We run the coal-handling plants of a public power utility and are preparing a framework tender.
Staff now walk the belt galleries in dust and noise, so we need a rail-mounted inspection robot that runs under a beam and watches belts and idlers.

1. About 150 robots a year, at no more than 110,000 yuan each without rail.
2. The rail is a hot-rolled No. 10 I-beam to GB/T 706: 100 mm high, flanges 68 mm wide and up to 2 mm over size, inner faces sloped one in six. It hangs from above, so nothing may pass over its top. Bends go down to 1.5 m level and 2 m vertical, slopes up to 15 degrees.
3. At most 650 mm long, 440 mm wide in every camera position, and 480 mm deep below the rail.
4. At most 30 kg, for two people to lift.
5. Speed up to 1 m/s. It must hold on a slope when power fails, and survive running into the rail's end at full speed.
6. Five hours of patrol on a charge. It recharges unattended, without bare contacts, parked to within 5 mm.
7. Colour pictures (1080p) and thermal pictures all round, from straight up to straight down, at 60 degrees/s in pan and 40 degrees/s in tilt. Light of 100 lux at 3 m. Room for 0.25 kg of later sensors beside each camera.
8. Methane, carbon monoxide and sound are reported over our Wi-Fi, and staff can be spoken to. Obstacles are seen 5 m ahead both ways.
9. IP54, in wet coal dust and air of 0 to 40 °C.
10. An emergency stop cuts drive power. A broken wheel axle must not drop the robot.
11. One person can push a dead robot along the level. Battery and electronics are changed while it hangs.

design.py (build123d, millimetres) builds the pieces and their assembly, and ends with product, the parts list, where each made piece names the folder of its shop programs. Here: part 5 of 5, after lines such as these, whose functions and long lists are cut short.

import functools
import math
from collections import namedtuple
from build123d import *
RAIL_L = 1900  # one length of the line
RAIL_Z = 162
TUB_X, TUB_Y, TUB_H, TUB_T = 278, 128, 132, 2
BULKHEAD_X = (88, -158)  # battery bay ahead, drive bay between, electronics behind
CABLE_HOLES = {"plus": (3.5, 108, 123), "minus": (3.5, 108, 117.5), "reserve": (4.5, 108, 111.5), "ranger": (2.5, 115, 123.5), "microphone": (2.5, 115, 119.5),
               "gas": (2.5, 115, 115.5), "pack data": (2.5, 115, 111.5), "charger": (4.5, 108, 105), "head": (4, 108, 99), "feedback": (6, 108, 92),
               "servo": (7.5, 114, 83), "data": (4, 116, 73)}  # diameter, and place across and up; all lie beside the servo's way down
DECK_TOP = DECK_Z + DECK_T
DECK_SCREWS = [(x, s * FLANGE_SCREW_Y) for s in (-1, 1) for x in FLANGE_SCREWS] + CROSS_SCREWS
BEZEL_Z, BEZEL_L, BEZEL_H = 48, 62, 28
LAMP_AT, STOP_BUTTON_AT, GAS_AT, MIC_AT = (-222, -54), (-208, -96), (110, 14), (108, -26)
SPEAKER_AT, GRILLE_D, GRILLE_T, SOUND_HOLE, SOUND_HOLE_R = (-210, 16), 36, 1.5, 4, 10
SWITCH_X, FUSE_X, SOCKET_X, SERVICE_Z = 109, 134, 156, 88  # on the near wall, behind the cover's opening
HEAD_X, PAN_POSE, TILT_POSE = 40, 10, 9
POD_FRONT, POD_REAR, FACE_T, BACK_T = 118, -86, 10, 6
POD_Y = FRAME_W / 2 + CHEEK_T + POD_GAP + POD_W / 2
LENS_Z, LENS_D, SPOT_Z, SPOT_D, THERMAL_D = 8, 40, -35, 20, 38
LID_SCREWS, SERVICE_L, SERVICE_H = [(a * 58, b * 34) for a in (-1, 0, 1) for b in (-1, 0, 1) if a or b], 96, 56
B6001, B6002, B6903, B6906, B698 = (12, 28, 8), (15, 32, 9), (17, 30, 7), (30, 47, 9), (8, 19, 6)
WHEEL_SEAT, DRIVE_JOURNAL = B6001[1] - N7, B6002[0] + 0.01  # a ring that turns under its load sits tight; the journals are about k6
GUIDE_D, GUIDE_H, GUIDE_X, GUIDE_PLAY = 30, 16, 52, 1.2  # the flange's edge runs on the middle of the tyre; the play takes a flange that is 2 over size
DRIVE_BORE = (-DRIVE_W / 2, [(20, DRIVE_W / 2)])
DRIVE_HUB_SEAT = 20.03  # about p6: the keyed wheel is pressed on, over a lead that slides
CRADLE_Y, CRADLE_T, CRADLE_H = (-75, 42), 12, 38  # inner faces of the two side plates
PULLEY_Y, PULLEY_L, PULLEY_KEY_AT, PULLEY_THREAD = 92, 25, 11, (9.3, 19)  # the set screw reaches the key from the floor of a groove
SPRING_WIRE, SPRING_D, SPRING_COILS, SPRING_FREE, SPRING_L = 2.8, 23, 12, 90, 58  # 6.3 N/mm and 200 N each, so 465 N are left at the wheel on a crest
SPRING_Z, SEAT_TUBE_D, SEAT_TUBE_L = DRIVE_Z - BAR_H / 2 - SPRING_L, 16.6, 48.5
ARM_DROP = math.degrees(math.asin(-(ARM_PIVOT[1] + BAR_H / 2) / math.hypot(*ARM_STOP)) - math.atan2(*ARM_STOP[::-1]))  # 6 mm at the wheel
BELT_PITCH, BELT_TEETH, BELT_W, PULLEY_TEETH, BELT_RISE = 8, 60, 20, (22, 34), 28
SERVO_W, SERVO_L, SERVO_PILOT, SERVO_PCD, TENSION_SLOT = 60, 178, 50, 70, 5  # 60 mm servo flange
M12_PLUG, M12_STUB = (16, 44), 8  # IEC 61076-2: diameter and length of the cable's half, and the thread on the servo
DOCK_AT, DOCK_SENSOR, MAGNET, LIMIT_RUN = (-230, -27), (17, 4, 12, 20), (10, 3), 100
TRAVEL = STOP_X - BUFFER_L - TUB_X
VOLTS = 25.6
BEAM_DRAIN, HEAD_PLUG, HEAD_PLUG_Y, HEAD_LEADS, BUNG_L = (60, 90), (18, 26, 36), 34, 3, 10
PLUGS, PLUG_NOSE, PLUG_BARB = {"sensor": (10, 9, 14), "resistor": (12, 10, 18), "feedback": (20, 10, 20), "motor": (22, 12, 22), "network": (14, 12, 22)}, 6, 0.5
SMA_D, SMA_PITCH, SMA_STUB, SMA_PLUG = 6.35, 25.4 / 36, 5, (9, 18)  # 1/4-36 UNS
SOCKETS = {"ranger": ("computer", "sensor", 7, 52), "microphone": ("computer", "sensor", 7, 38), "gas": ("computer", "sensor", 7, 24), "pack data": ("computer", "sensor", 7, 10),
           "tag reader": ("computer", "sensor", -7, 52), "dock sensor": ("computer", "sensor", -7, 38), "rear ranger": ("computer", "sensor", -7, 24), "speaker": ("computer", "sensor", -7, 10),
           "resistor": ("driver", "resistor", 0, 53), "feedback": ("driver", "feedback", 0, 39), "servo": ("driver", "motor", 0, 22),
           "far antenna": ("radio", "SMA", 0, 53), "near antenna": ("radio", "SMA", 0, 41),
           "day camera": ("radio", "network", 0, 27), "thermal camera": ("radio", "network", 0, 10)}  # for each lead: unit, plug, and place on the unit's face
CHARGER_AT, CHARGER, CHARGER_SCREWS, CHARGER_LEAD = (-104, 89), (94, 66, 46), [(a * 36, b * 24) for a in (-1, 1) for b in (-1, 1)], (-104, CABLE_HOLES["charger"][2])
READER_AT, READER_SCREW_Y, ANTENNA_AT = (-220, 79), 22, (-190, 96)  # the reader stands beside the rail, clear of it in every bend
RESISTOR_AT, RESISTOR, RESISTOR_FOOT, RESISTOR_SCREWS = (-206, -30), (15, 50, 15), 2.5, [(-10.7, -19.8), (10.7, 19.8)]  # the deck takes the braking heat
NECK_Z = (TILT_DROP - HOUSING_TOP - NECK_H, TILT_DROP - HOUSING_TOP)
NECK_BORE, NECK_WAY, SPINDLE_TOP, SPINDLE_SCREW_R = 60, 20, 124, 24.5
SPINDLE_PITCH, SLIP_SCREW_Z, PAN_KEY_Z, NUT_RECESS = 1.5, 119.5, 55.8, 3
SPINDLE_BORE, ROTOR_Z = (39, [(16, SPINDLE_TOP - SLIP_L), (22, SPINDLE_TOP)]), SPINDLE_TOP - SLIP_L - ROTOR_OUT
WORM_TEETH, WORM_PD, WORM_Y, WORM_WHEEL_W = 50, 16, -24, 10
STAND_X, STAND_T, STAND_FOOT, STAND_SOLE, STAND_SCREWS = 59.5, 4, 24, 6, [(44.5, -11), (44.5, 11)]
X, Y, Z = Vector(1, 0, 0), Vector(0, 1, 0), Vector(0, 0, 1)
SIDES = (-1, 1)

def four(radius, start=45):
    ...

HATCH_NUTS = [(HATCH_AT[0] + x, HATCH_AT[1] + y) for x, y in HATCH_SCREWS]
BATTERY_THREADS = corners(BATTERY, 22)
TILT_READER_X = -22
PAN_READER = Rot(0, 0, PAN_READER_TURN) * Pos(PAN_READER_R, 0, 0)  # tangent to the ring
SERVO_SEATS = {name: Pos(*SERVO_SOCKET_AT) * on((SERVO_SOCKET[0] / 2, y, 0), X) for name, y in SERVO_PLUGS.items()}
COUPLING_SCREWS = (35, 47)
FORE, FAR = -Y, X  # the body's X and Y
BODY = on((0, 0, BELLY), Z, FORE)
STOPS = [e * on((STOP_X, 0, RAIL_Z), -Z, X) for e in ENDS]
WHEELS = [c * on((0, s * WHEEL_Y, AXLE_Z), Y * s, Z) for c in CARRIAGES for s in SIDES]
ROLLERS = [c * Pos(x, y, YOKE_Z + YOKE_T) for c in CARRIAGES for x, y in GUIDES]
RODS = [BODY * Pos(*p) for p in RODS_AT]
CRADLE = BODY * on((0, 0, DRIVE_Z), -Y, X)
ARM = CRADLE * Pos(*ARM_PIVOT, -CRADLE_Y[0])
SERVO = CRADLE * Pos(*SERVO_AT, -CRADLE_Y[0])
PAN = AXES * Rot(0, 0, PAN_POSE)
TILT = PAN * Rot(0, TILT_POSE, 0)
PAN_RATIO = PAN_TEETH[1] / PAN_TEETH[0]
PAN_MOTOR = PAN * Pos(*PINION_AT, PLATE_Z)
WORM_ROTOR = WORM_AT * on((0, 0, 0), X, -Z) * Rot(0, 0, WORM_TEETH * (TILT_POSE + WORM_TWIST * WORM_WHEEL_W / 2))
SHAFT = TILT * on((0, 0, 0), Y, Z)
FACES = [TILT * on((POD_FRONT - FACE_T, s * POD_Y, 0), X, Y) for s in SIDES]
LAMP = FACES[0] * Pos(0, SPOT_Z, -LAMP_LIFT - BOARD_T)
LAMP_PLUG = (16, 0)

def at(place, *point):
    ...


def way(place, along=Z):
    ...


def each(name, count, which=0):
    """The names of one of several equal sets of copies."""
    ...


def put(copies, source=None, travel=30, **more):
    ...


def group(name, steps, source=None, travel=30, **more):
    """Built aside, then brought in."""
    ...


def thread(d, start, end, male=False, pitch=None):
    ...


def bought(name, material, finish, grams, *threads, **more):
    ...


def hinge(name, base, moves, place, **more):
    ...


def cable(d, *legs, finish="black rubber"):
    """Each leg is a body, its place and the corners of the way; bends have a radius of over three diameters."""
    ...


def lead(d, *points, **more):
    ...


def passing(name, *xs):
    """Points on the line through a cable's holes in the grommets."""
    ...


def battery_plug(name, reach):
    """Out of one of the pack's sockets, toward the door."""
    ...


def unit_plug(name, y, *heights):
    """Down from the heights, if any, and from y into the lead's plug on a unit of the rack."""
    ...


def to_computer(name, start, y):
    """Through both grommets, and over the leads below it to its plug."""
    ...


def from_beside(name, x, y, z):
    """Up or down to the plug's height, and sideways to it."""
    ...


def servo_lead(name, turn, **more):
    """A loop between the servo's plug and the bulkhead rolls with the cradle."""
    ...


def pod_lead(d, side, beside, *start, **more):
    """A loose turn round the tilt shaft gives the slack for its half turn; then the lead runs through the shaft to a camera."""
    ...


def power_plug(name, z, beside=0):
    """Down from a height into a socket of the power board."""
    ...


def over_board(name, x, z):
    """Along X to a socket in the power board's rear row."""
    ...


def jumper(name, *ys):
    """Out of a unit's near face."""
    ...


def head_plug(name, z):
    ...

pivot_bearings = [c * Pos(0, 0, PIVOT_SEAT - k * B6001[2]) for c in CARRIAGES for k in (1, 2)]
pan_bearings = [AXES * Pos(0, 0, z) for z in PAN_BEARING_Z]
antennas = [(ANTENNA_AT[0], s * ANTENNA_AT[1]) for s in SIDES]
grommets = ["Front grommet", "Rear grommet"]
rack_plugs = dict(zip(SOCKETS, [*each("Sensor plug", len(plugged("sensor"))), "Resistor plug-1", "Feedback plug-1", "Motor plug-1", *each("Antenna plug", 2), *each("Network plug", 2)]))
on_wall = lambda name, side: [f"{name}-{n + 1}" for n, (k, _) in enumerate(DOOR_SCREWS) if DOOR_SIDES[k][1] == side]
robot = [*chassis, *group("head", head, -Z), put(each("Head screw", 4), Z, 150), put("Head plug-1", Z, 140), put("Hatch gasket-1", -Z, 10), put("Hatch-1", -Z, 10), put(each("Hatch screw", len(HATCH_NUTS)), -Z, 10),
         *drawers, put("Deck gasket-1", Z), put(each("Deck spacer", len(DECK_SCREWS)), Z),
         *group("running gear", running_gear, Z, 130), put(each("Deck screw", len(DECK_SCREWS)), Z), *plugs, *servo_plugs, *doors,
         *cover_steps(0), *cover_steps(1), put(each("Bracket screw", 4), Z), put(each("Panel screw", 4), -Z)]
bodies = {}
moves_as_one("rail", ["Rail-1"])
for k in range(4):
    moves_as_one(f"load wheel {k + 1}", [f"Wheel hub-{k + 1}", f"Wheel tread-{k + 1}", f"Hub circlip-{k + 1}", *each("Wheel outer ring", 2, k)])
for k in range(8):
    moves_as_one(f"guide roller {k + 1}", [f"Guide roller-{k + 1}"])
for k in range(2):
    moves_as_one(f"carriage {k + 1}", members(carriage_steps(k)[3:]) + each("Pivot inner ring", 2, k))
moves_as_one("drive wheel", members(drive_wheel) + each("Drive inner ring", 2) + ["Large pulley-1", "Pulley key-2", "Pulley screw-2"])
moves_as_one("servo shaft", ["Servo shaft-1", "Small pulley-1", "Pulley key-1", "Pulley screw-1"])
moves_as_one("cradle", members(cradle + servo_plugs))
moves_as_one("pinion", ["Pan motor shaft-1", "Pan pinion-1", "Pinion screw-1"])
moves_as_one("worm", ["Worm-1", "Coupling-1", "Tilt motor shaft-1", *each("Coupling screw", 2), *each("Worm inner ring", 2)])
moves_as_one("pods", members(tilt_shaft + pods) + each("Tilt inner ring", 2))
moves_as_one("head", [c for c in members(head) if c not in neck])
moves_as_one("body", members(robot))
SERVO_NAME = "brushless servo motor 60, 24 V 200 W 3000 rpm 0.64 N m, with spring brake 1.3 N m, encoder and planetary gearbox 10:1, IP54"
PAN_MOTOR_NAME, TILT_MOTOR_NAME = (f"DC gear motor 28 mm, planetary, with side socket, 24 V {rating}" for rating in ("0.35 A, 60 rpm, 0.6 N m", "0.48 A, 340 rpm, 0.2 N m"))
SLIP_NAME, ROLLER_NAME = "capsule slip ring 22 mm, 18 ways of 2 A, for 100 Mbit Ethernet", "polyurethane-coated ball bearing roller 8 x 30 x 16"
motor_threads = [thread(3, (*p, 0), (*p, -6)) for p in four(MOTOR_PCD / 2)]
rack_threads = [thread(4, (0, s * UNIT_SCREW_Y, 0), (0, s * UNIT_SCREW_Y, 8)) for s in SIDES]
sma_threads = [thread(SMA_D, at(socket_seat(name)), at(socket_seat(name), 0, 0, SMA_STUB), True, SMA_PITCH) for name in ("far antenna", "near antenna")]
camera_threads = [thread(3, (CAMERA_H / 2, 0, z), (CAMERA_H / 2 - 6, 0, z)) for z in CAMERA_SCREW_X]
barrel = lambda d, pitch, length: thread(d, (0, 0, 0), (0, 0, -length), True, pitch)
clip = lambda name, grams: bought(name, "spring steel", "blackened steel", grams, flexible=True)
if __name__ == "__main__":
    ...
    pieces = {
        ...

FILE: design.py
        "Battery": bought("LiFePO4 battery pack 25.6 V 15 Ah with protection board (BMS), thermistor, and fuel gauge on CAN", "ABS", "blue plastic", 3200,
                          *[thread(4, (*p, 0), (*p, 8)) for p in BATTERY_THREADS]),
        **{name: bought(kind, "PA6", "grey plastic", grams) for name, kind, grams in (
            ("Sensor plug", "coded latching cable plug, 6 ways of 2 A in two rows, pitch 2", 1.5), ("Resistor plug", "keyed latching cable plug, 2 ways of 9 A, pitch 4.2", 3),
            ("Feedback plug", "keyed latching cable plug, 12 ways of 2 A in two rows, pitch 2.5", 5), ("Motor plug", "keyed latching cable plug, 3 ways of 23 A, pitch 5.7", 8),
            ("Network plug", "RJ45 plug with boot", 4))},
        "Antenna plug": bought("coaxial plug SMA", "brass", "brass", 5, thread(SMA_D, (0, 0, 0), (0, 0, SMA_STUB + 1.5), pitch=SMA_PITCH)),
        **{name: bought(f"circular cable plug M12 {kind}, IP67", "PA6", "black plastic", 15, thread(12, (0, 0, 0), (0, 0, M12_STUB + 1.5), pitch=1))
           for name, kind in (("Servo power plug", "L, 4 pins, straight, 63 V, 16 A"), ("Servo signal plug", "A, 12 pins, straight, 30 V, 1.5 A"))},
        "Dock switch": bought("Hall switch M12, 5 V, 5 mT, with one output for each pole, IP67, with gasket and socket", "brass", "nickel", 16, barrel(12, 1, DOCK_SENSOR[3])),
        "Brake resistor": bought("aluminium-housed brake resistor 12 ohm, rated for 50 W", "aluminium", "brass", 30),
        "Deck spacer": bought("round spacer 5.3 x 10 x 2", "aluminium", "aluminium", 0.3),
        "Computer": bought("embedded computer with CAN, RS-485, audio, three analogue and two switch inputs, one switch and two watchdog outputs, 24 V 10 W", "aluminium", "aluminium", 190, *rack_threads),
        "Servo driver": bought("servo driver 24 V, 10 A, 20 A peak, with brake output, brake chopper and two safe-torque-off inputs", "aluminium", "black paint", 160, *rack_threads),
        "Radio": bought("Wi-Fi client with a four-port Ethernet switch, 24 V 5 W", "aluminium", "grey paint", 120, *rack_threads, *sma_threads),
        "Tag reader": bought("UHF RFID reader 5 V, range 0.3 m, IP67, with base gasket and socket", "PC", "black plastic", 35),
        "Rail brush": bought("antistatic strip brush 21 mm in its holder", "PA6", "black plastic", 4),
        "Guide roller core": bought(ROLLER_NAME, "steel", "steel", 8), "Guide roller": bought(ROLLER_NAME, "polyurethane on steel", "black plastic", 20),
        **{name: bought(f"shoulder screw 8 x 16, M6, ISO 7379, {grade}", material, finish, 13.5, thread(6, (0, 0, 0), (0, 0, -11), True))
           for name, grade, material, finish in (("Roller screw", "12.9", "steel", "blackened steel"), ("Arm screw", "A2", "stainless steel", "stainless steel"))},
        **dict.fromkeys(["Hub circlip", "Pivot circlip"], clip("bore circlip DIN 472 28 x 1.2", 1.8)),
        "Axle circlip": clip("shaft circlip DIN 471 12 x 1", 0.5), "Drive circlip": clip("shaft circlip DIN 471 20 x 1.2", 1.3),
        "Arm bush": bought("PTFE-lined plain bush 8 x 10 x 9.5, with a flange of 15 x 1, ISO 3547", "steel", "bronze", 2.75),
        **{name: bought(f"parallel key DIN6885 A {size}", "steel C45", "steel", grams) for name, size, grams in (
            ("Drive key", "6 x 6 x 28", 7.5), ("Pulley key", "5 x 5 x 20", 3.7), ("Tilt key", "5 x 5 x 16", 2.9), ("Pan key", "4 x 4 x 8", 0.9))},
        "Servo": bought(SERVO_NAME, "aluminium", "black paint", 2000, *[thread(5, (*p, 0), (*p, -12)) for p in four(SERVO_PCD / 2)],
                        *[thread(12, at(p), at(p, 0, 0, M12_STUB), True, 1) for p in SERVO_SEATS.values()]),
        "Servo shaft": bought(SERVO_NAME, "steel", "steel", 70),
        **{name: bought(f"timing pulley HTD 8M {kind}, {teeth} teeth, 20 mm belt, bore 14, keyway", "aluminium", "aluminium", grams, thread(4, *[(r, 0, PULLEY_L / 2) for r in PULLEY_THREAD]))
           for name, kind, teeth, grams in zip(("Small pulley", "Large pulley"), ("with flanges", "without flanges"), PULLEY_TEETH, (130, 335))},
        "Belt": bought("timing belt HTD 480-8M-20", "rubber", "black rubber", 46, flexible=True),
        "Slip ring": bought(SLIP_NAME, "PC", "black plastic", 18), "Slip ring rotor": bought(SLIP_NAME, "PC", "black plastic", 4),
        "Rotor hose": bought("soft polyurethane hose 7.6 x 11.3", "TPU", "blue plastic", 3.5),
        "Pan inner ring": bought("ball bearing 6906-2RS, 30 x 47 x 9", "steel", "steel", 16), "Pan outer ring": bought("ball bearing 6906-2RS, 30 x 47 x 9", "steel", "steel", 31),
        "Pan seal": bought("rotary shaft seal 35 x 47 x 7, nbr", "rubber", "black rubber", 9), "Tilt seal": bought("rotary shaft seal 17 x 25 x 4, nbr", "rubber", "black rubber", 3),
        "Pivot seal": bought("rotary shaft seal 16 x 24 x 3, nbr", "rubber", "black rubber", 1.3), "Pivot O-ring": bought("O-ring 33 x 1.5, nbr", "rubber", "black rubber", 0.25),
        "Spindle nut": bought("slotted lock nut DIN 981 KM 6, M30x1.5, 45 x 7", "steel", "zinc steel", 43, thread(30, (0, 0, 0), (0, 0, 7), pitch=SPINDLE_PITCH)),
        "Pan encoder ring": bought("axial magnetic encoder ring 74 x 60, absolute", "steel", "black plastic", 16),
        "Tilt encoder ring": bought("axial magnetic encoder ring 52 x 20, absolute", "aluminium", "black plastic", 22),
        "Encoder reader": bought("magnetic encoder reader, absolute, SSI, 5 V", "PC", "black plastic", 3),
        "Tab washer": bought("tab washer DIN 5406 MB 6", "steel", "zinc steel", 6),
        "Collimator": bought("polycarbonate collimating lens 16.1 x 9.7, 18 degrees, in a holder with adhesive tape", "PC", "clear", 1.6),
        "Lamp spacer": bought("round spacer 3.2 x 6 x 5", "aluminium", "aluminium", 0.3),
        "Pan motor": bought(PAN_MOTOR_NAME, "steel", "steel", 175, *motor_threads), "Pan motor shaft": bought(PAN_MOTOR_NAME, "steel", "steel", 6),
        "Tilt motor": bought(TILT_MOTOR_NAME, "steel", "steel", 155, *motor_threads), "Tilt motor shaft": bought(TILT_MOTOR_NAME, "steel", "steel", 6),
        "Coupling": bought("Oldham coupling 16 x 20, bores 6", "aluminium", "aluminium", 8, *[thread(3, (3, 0, z), (8, 0, z)) for z in COUPLING_SCREWS]),
        "Day window": bought("coated glass window 40 x 3", "glass", "clear", 9), "Lamp window": bought("glass window 20 x 3", "glass", "clear", 2.4),
        "Thermal window": bought("coated germanium window 38 x 3", "germanium", "chrome", 18),  # a mirror to the eye, clear from 8 to 14 micrometres
        "Day camera": bought("network zoom block camera 1080p, 30x, 24 V 5 W", "aluminium", "black paint", 260, *camera_threads),
        "Thermal camera": bought("network thermal camera core 384 x 288, 24 V 3 W", "aluminium", "black paint", 190, *camera_threads),
    }

    markers = ["Position tag-1", "Dock magnet-1", *each("Limit magnet", 2)]
    joins = [
        *[[c, "Rail-1", "glue"] for c in markers],
        *[["Tub-1", c, "weld"] for c in ("Near wall-1", "Far wall-1", *each("Bulkhead", 2), *each("End rib", 2), "Head beam-1", "Rim-1")],  # TIG, tight all round the two dry bays
        *[[w, c, "weld"] for w in ("Near wall-1", "Far wall-1") for c in (*each("Bulkhead", 2), *each("End rib", 2), *each("Runner", 4), "Head beam-1", "Rim-1")],
        *[["Rim-1", c, "weld"] for c in each("Bulkhead", 2)],
        # Clinch nuts lock by their knurl. Where a bearing, bush, dowel or seal is drawn at its seat's size, its own oversize or a k6 seat gives the grip
        *[[c, sheet, "press"] for copies, sheet in (
            (on_wall("Door nut", -1), "Near wall-1"), (on_wall("Door nut", 1), "Far wall-1"), (each("Deck nut", len(DECK_SCREWS)), "Rim-1"),
            (each("Lid nut", len(LID_SCREWS)), "Pod shell-1"), (each("Lid nut", len(LID_SCREWS), 1), "Pod shell-2"), (["Neck bung-1"], "Neck-1"),
            (each("Hatch nut", len(HATCH_NUTS)) + each("Panel nut", 4), "Tub-1"),
            (each("Tray nut", 2) + each("Tray nut", 2, 2) + ["Drawer stop nut-1"], "Battery tray-1"),
            (each("Tray nut", 2, 1) + each("Tray nut", 2, 3) + each("Board post", 4) + ["Drawer stop nut-2"], "Electronics tray-1"),
            (each("Board post", 4, 1), "Pan plate-1"), (each("Dowel", 4), "Housing-1"), (each("Bar dowel", 2), "Cross bar-1"), (each("Bar dowel", 2, 1), "Cross bar-2"),
            (each("Hanger dowel", 2), "Arm hanger-1"), (["Arm bush-1"], "Motor plate-1"), (["Arm bush-2"], "Bearing plate-1"),
            (each("Drive inner ring", 2) + ["Drive hub-1"], "Drive shaft-1"), (["Drive outer ring-1"], "Motor plate-1"), (["Drive outer ring-2"], "Bearing plate-1"),
            (each("Pan inner ring", 2), "Spindle-1"), (each("Pan outer ring", 2) + ["Pan seal-1"], "Pan hub-1"), (each("Worm inner ring", 2), "Worm-1"), (each("Worm outer ring", 2), "Worm block-1"),
            (each("Tilt inner ring", 2), "Tilt shaft-1"), (["Tilt outer ring-1", "Tilt seal-1"], "Near cheek-1"), (["Tilt outer ring-2", "Tilt seal-2"], "Far cheek-1")) for c in copies],
        *[[c, f"{holder}-{k + 1}", "press"] for name, holder, count in (("Wheel inner ring", "Stub axle", 4), ("Wheel outer ring", "Wheel hub", 4), ("Pivot inner ring", "Pivot pin", 2), ("Pivot outer ring", "Pivot housing", 2))
          for k in range(count) for c in each(name, 2, k)],
        *[[f"{name}-{k}", f"{holder}-{k}", "press"] for name, holder in (("Pivot pin", "Yoke"), ("Pivot seal", "Pivot housing"), ("Rod dowel", "Guide rod")) for k in (1, 2)],
        *[[f"Wheel tread-{k}", f"Wheel hub-{k}", "overmould"] for k in (1, 2, 3, 4)], ["Drive tread-1", "Drive hub-1", "overmould"],
        *[[c, f"Side cover-{k + 1}", "glue"] for k in (0, 1) for c in (f"Crest-{k + 1}", f"Lower panel-{k + 1}", *each("Dark strip", 2, k), *each("Cover bracket", 2, k))],
        *[[c, "Tub-1", "glue"] for c in ("Bezel-1", "Bezel-2", "Speaker-1", "Speaker grille-1")], ["Collimator-1", "Lamp board-1", "glue"], ["Head plug-1", "Head beam-1", "glue"],
        *[[f"Shaft washer-{k}", f"Pod shell-{k}", "glue"] for k in (1, 2)],
        *[[f"{name}-1", f"Bulkhead-{k + 1}", "snap"] for k, name in enumerate(grommets)],
        *[[rack_plugs[name], {"computer": "Computer-1", "driver": "Servo driver-1", "radio": "Radio-1"}[unit], "snap"] for name, (unit, kind, _, _) in SOCKETS.items() if kind in PLUGS],
        ["Main switch-1", "Near wall-1", "snap"], ["Rotor hose-1", "Slip ring rotor-1", "press"], ["Rotor hose-1", "Pan plate-1", "press"],
        ["Pan encoder ring-1", "Pan gear-1", "glue"], ["Tilt encoder ring-1", "Tilt shaft-1", "glue"],
        *[[f"Pod clamp-{k}", "Tilt shaft-1", "clamp"] for k in (1, 2)],
        ["Day window-1", "Day faceplate-1", "glue"], ["Lamp window-1", "Day faceplate-1", "glue"], ["Thermal window-1", "Thermal faceplate-1", "glue"],
    ]

    SWIVEL = math.degrees(GUIDE_PLAY / GUIDE_X)  # the rail steers the carriages, by 5 degrees in a bend of 1.5 m; a straight length leaves them only this much
    head_leads, plug_ends = [HEAD_X + s * HEAD_LEADS for s in SIDES], [HEAD_PLUG_Y + s * HEAD_PLUG[1] / 2 for s in SIDES]
    PAYLOAD = 0.25  # kg of later sensors beside each camera
    product = {
        "name": "Rail-hung conveyor inspection robot",
        "yearly": 150,
        "pieces": pieces,
        "bodies": bodies,
        "joins": joins,
        "tolerances": {
            "Wheel hub": {"features": [{"at": [0, 0, 0], "d": WHEEL_SEAT, "size": "JS6"}]},
            "Drive hub": {"features": [{"at": [0, 0, 0], "d": DRIVE_BORE[1][0][0], "size": "H7"}]},
            "Drive shaft": {"features": [{"at": [0, 0, 0], "d": DRIVE_HUB_SEAT, "size": "js6"},
                                         *[{"at": [0, 0, -y - s * B6002[2] / 2], "d": DRIVE_JOURNAL, "size": [-0.009, 0.003]} for s, y in zip(SIDES, CRADLE_Y)]]},
        },
        "stands": False,
        "mounted": ["Rail-1"],
        "joints": [
            {"name": "travel", "type": "slide", "on": "rail", "moves": "body", "at": at(BODY, 0, 0, RAIL_Z), "axis": list(FORE), "range": [-TRAVEL, TRAVEL]},
            hinge("pan", "body", "head", pan_bearings[0], range=[-180 - PAN_POSE, 180 - PAN_POSE]),  # one full turn; on its slip ring it can turn on without end
            hinge("tilt", "head", "pods", SHAFT, range=[-90 - TILT_POSE, 90 - TILT_POSE]),  # kept by the absolute encoder
            hinge("preload", "body", "cradle", ARM, range=[-ARM_DROP, 0]),
            hinge("drive wheel", "cradle", "drive wheel", CRADLE),
            hinge("servo shaft", "cradle", "servo shaft", SERVO),
            hinge("pinion", "head", "pinion", PAN_MOTOR),
            hinge("worm", "head", "worm", WORM_ROTOR),
            *[hinge(f"swivel {k + 1}", "body", f"carriage {k + 1}", pivot_bearings[2 * k], range=[-SWIVEL, SWIVEL]) for k in range(2)],
            *[hinge(f"load wheel {k + 1}", f"carriage {k // 2 + 1}", f"load wheel {k + 1}", p) for k, p in enumerate(WHEELS)],
            *[hinge(f"guide roller {k + 1}", f"carriage {k // 4 + 1}", f"guide roller {k + 1}", p) for k, p in enumerate(ROLLERS)],
        ],
        "stops": [
            {"joint": "travel", "at": TRAVEL, "between": ["Tub-1", "Buffer-1"]}, {"joint": "travel", "at": -TRAVEL, "between": ["Tub-1", "Buffer-2"]},
            {"joint": "preload", "at": -ARM_DROP, "between": ["Cross bar-2", "Spring seat-1"]}, {"joint": "preload", "at": 0, "between": ["Drive tread-1", "Rail-1"]},
        ],
        "couples": [
            {"follows": "drive wheel", "drive": "travel", "between": ["Drive tread-1", "Rail-1"], "friction": True},
            {"follows": "servo shaft", "drive": "drive wheel", "between": ["Small pulley-1", "Large pulley-1"], "belt": "Belt-1"},
            *[{"follows": f"load wheel {k}", "drive": "travel", "between": [f"Wheel tread-{k}", "Rail-1"], "friction": True} for k in (1, 2, 3, 4)],
            {"follows": "pinion", "drive": "pan", "ratio": PAN_RATIO, "between": ["Pan pinion-1", "Pan gear-1"]},
            {"follows": "worm", "drive": "tilt", "ratio": WORM_TEETH, "between": ["Worm-1", "Worm wheel-1"]},
        ],
        "springs": [{"copy": f"Preload spring-{k + 1}", "from": ["body", at(p, 0, 0, SPRING_Z)], "to": ["cradle", at(p, 0, 0, SPRING_Z + SPRING_L)]} for k, p in enumerate(RODS)],
        "drives": [
            # 0.64 N m x 15.5 x 0.94 on a 56 mm radius is 166 N. Pulling one way, the arm loses 43 / 138 of the pull from its preload:
            # on a dusty rail (0.4) the tread then slips at 205 N, and at 165 N on a crest. A 15 degree slope asks 70 N, and 20 N of drag.
            {"joint": "travel", "by": ["Servo-1", "Servo shaft-1"], "rated": 160, "peak": 200, "speed": 1000, "brake": True},
            {"joint": "pan", "by": ["Pan motor-1", "Pan motor shaft-1"], "rated": 2.2, "peak": 4.5, "speed": 60},  # 0.6 N m x 4 x 0.95
            {"joint": "tilt", "by": ["Tilt motor-1", "Tilt motor shaft-1"], "rated": 2.1, "peak": 4.2, "speed": 40},  # 0.2 N m x 50 x 0.25 with worn grease, less 0.4 for the seals
        ],
        "tools": [{"on": copy, "at": at(face, 0, z, FACE_T), "payload_kg": PAYLOAD} for copy, face, z in zip(("Day faceplate-1", "Thermal faceplate-1"), FACES, (LENS_Z, 0))],
        # Supply rails; each lead has its own keyed plug, on the power board or on the unit that it serves
        #   PACK   25.6 V, 16 A on cores of 2.5 mm2: battery, fuse holder, two-pole main switch, power board.
        #          With the switch on, receiver or socket charge it with 4 A, each through a fuse and a diode. The BMS reports charge, current and temperature on CAN.
        #   DRIVE  25.6 V, 15 A on cores of 2.5 mm2: PACK through F1 and the relays K1 and K2 in series. K3 fills the capacitors through R2, then the computer closes K2.
        #          K1 is the first stop channel, K2 and K3 the second. Each, with one of the driver's safe-torque-off inputs, hangs on one contact of the stop button and one watchdog output.
        #          The computer reads the button and the voltage behind each relay, and doesn't start if one has stuck.
        #   LOGIC  25.6 V, 3 A: PACK through F2, to computer, radio, the driver's logic, green lamp, and through the slip ring to head board and cameras. All bear 35 V.
        #   5 V, 0.5 A from the computer for its sensors; 5 V, 0.5 A from the head board's step-down converter, for its controller and both encoders (0.3 A).
        # Loads
        #   Servo (10 A, 15 A peak): servo driver on DRIVE, a screened cable of 3 x 1.5 mm2; brake and encoder have a second cable. Without DRIVE the brake falls in.
        #   Brake resistor: the driver's chopper switches it in above 31 V (80 W), when the relays are open or the pack takes no charge.
        #   Pan and tilt motors (0.35 and 0.48 A, limited to 0.7 and 0.85 A): a DRV8871 each on the head board, on DRIVE through F3 and the slip ring.
        #   Pan and tilt encoders, spot lamp: head board. Cameras: two Ethernet pairs each, through tilt shaft and slip ring to the radio's switch.
        #   The four-pair lead forks behind the rear grommet, so each camera has its own plug (pins 1, 2, 3 and 6) and port; the computer has a third port.
        #   BMS, obstacle sensors, gas sensor, microphone, speaker, tag reader, dock switch: the computer's inputs and outputs, a cable each.
        #   Travel: a tag says which station is near, the dock switch sets home and the stop for charging, and a limit magnet ends the run.
        "cables": [
            # The pack's leads lie round the nose of the tub, where they hang clear of the drawer once they are unplugged.
            lead(3.5, *battery_plug("plus", 15), (262, 116, 78), (262, -88, 78), (134, -88, 85), (134, -100, 85), finish="red rubber"),  # to the fuse
            lead(3.5, (134, -100, 91), (134, -82, 91), (103.5, -82, 88), (103.5, -102, 88), finish="red rubber"),  # fuse to switch
            lead(3.5, *battery_plug("minus", 15), (262, 116, 68), (262, -88, 68), (114.5, -88, 62), (114.5, -88, 88), (114.5, -102, 88)),  # to the switch
            lead(2.5, *battery_plug("pack data", 12), (246, 113, 88), *to_computer("pack data", 246, 98)),
            # To the power board, above all that moves with the rack
            lead(3.5, (103.5, -102, 98), (103.5, -92, 98), (105, -72, 123), *passing("plus", 105, -174), (-174, -85, 123), *power_plug("battery", 123, -2.5), finish="red rubber"),
            lead(3.5, (114.5, -102, 98), (114.5, -92, 98), (110, -76, 117.5), *passing("minus", 110, -174), (-174, -95, 117.5), *power_plug("battery", 117.5, 2.5)),
            lead(4.5, (SOCKET_X, -114, SERVICE_Z), (SOCKET_X, -98, SERVICE_Z), (SOCKET_X, -98, 119), *passing("reserve", SOCKET_X, -177), *over_board("reserve", -177, 111.5)),
            lead(4.5, (CHARGER_LEAD[0], TUB_Y, CHARGER_LEAD[1]), *passing("charger", CHARGER_LEAD[0], -183), (-183, 85, 111.5), *over_board("charger", -183, 111.5)),
            lead(4, (STOP_BUTTON_AT[0] - 8, STOP_BUTTON_AT[1], 22), (-266, STOP_BUTTON_AT[1], 22), *over_board("stop", -266, 85)),
            lead(3, (LAMP_AT[0] - 11, LAMP_AT[1], 30), (-266, LAMP_AT[1], 30), *over_board("lamp", -266, 85)),
            # To the units
            lead(2.5, (120, 14, 10), (250, 79, 10), (250, 79, 115.5), *to_computer("gas", 250, 95)),
            lead(2.5, (114, -26, 10), (250, 75, 10), (250, 75, 119.5), *to_computer("microphone", 250, 92)),

            lead(2.5, (259, 18, BEZEL_Z), (259, 30, BEZEL_Z), (250, 71, BEZEL_Z), (250, 71, 123.5), *to_computer("ranger", 250, 89)),  # front obstacle sensor
            lead(2.5, (-259, 18, BEZEL_Z), *from_beside("rear ranger", -259, 98, BEZEL_Z)),
            lead(2, (*SPEAKER_AT, 8), (*SPEAKER_AT, 16), *from_beside("speaker", -259, 104, 16)),
            servo_lead("servo", -3, finish="orange rubber"),
            servo_lead("feedback", -8, finish="green rubber"),
            # From the deck, with which they come and go
            lead(2.5, (*READER_AT, DECK_TOP), (*READER_AT, 130), *unit_plug("tag reader", 89, 130)),
            lead(2.5, (*DOCK_AT, DECK_TOP - DOCK_SENSOR[3]), (*DOCK_AT, 112), (DOCK_AT[0], 96, 112), *unit_plug("dock sensor", 96)),
            lead(4, (RESISTOR_AT[0], RESISTOR_AT[1] + RESISTOR[1] / 2, 129), (RESISTOR_AT[0], 5, 129), *unit_plug("resistor", 98, 129)),
            lead(1.5, (*antennas[1], DECK_TOP - 10), (*antennas[1], 126), *from_beside("far antenna", -195, 97, 114)),
            lead(1.5, (*antennas[0], DECK_TOP - 10), (*antennas[0], 126), *from_beside("near antenna", -195, 90, 120)),
            # On the rack, all under the doorway's lintel
            *[lead(3.5, *jumper(name, -27), *power_plug("servo", 82, beside), finish=f"{colour} rubber") for name, beside, colour in (("plus", -2.5, "red"), ("minus", 2.5, "black"))],
            lead(3, *jumper("driver CAN", -23), *jumper("computer CAN", -23)[::-1]),
            lead(3, *jumper("radio LAN", -30), *jumper("computer LAN", -30)[::-1], finish="blue rubber"),
            *[lead(3, start, *over_board(name, start[0], start[2])) for name in ("radio", "driver") for start in jumper(name)],
            *[lead(4, start, *power_plug("computer", start[2])) for start in jumper("computer")],
            # Head
            *[lead(4, (x, 0, SPINDLE_TOP - NECK_Z[1]), (x, 0, 32), (x, plug_ends[0], 32)) for x in head_leads],  # slip ring to the head's plug
            lead(4, (head_leads[1], plug_ends[1], 32), (head_leads[1], 108, 32), *passing("head", head_leads[1], -189), (-189, 80, 111.5), *over_board("head", -189, 111.5)),
            lead(4, (head_leads[0], plug_ends[1], 32), (head_leads[0], 116, 32), *passing("data", head_leads[0]), *unit_plug("day camera", 116), finish="blue rubber"),
            lead(2.5, *passing("data", BULKHEAD_X[1] - 5), *unit_plug("thermal camera", *CABLE_HOLES["data"][1:]), finish="blue rubber"),
            cable(4, ("head", PAN, (1.7, 0, ROTOR_Z), (1.7, 0, 23), (30, -7, 16), *head_plug("supply", 2))),
            cable(2.5, ("head", PAN, (66, 14, -30), (86, 31, -30), *head_plug("pan motor", 0))),
            cable(2.5, ("head", PAN, (STAND_X + 59, WORM_Y, -15), (STAND_X + 59, WORM_Y, -8), *head_plug("tilt motor", 10))),
            cable(2, ("head", PAN, at(PAN_READER, 0, -11.5, 40), at(PAN_READER, 0, -22, 40), (13, -31, 40), (13, -31, 28), (50, -8, 16), *head_plug("pan encoder", 16))),
            cable(2, ("head", PAN, (TILT_READER_X, 40, -11.5), (TILT_READER_X, 40, -32), (40, 36, -32), (66, 34, -4), *head_plug("tilt encoder", 4))),
            *[pod_lead(3, s, 1.6, *head_plug(name, z)[::-1], (80, -4, z), (28, -4, z)) for name, z, s in (("day pod", -6, -1), ("thermal pod", -13, 1))],
            *[pod_lead(2.5, s, -1.6, (-2, 1.4 * s, ROTOR_Z), (-2, 1.4 * s, 16), (20, 2 + 1.4 * s, 14), (20, 4 + 1.4 * s, -8), finish="blue rubber") for s in SIDES],  # Ethernet
            cable(2, ("pods", TILT, (18, 4 - POD_Y, LENS_Z - 2), (8, 4 - POD_Y, LENS_Z - 2), (8, LAMP_PLUG[0] - POD_Y, SPOT_Z), at(TILT.inverse() * LAMP, *LAMP_PLUG, 0))),  # spot lamp: two cores branch off at the day camera's plug
        ],
        "order": [put("Rail-1"), put(markers, -Z), *group("robot", robot, FORE, RAIL_L / 2 + 300),
                  *[s for k, p in enumerate(STOPS) for s in group(f"stop {k + 1}", [put(f"Rail stop-{k + 1}"), put(f"Buffer-{k + 1}", way(p, -X)), put(f"Buffer nut-{k + 1}", way(p, X))], -Z)],
                  put(each("Rail stop screw", 4), -Z)],
        "show": [
            {"light": True, "seconds": 0.3},
            {"move": {"travel": 400, "pan": -100, "tilt": 20}, "seconds": 1.8},
            {"move": {"tilt": 60}, "seconds": 1},
            {"move": {"travel": -400, "pan": 80, "tilt": -30}, "seconds": 3},
            {"move": {"travel": 0, "pan": 0, "tilt": 0}, "seconds": 1.4},
        ],
        "spec": {"grams": 22000 + 11.2 * RAIL_L + 2 * 700, "volts": VOLTS, "watts": 60, "run_hours": 5, "ip": 54},
    }
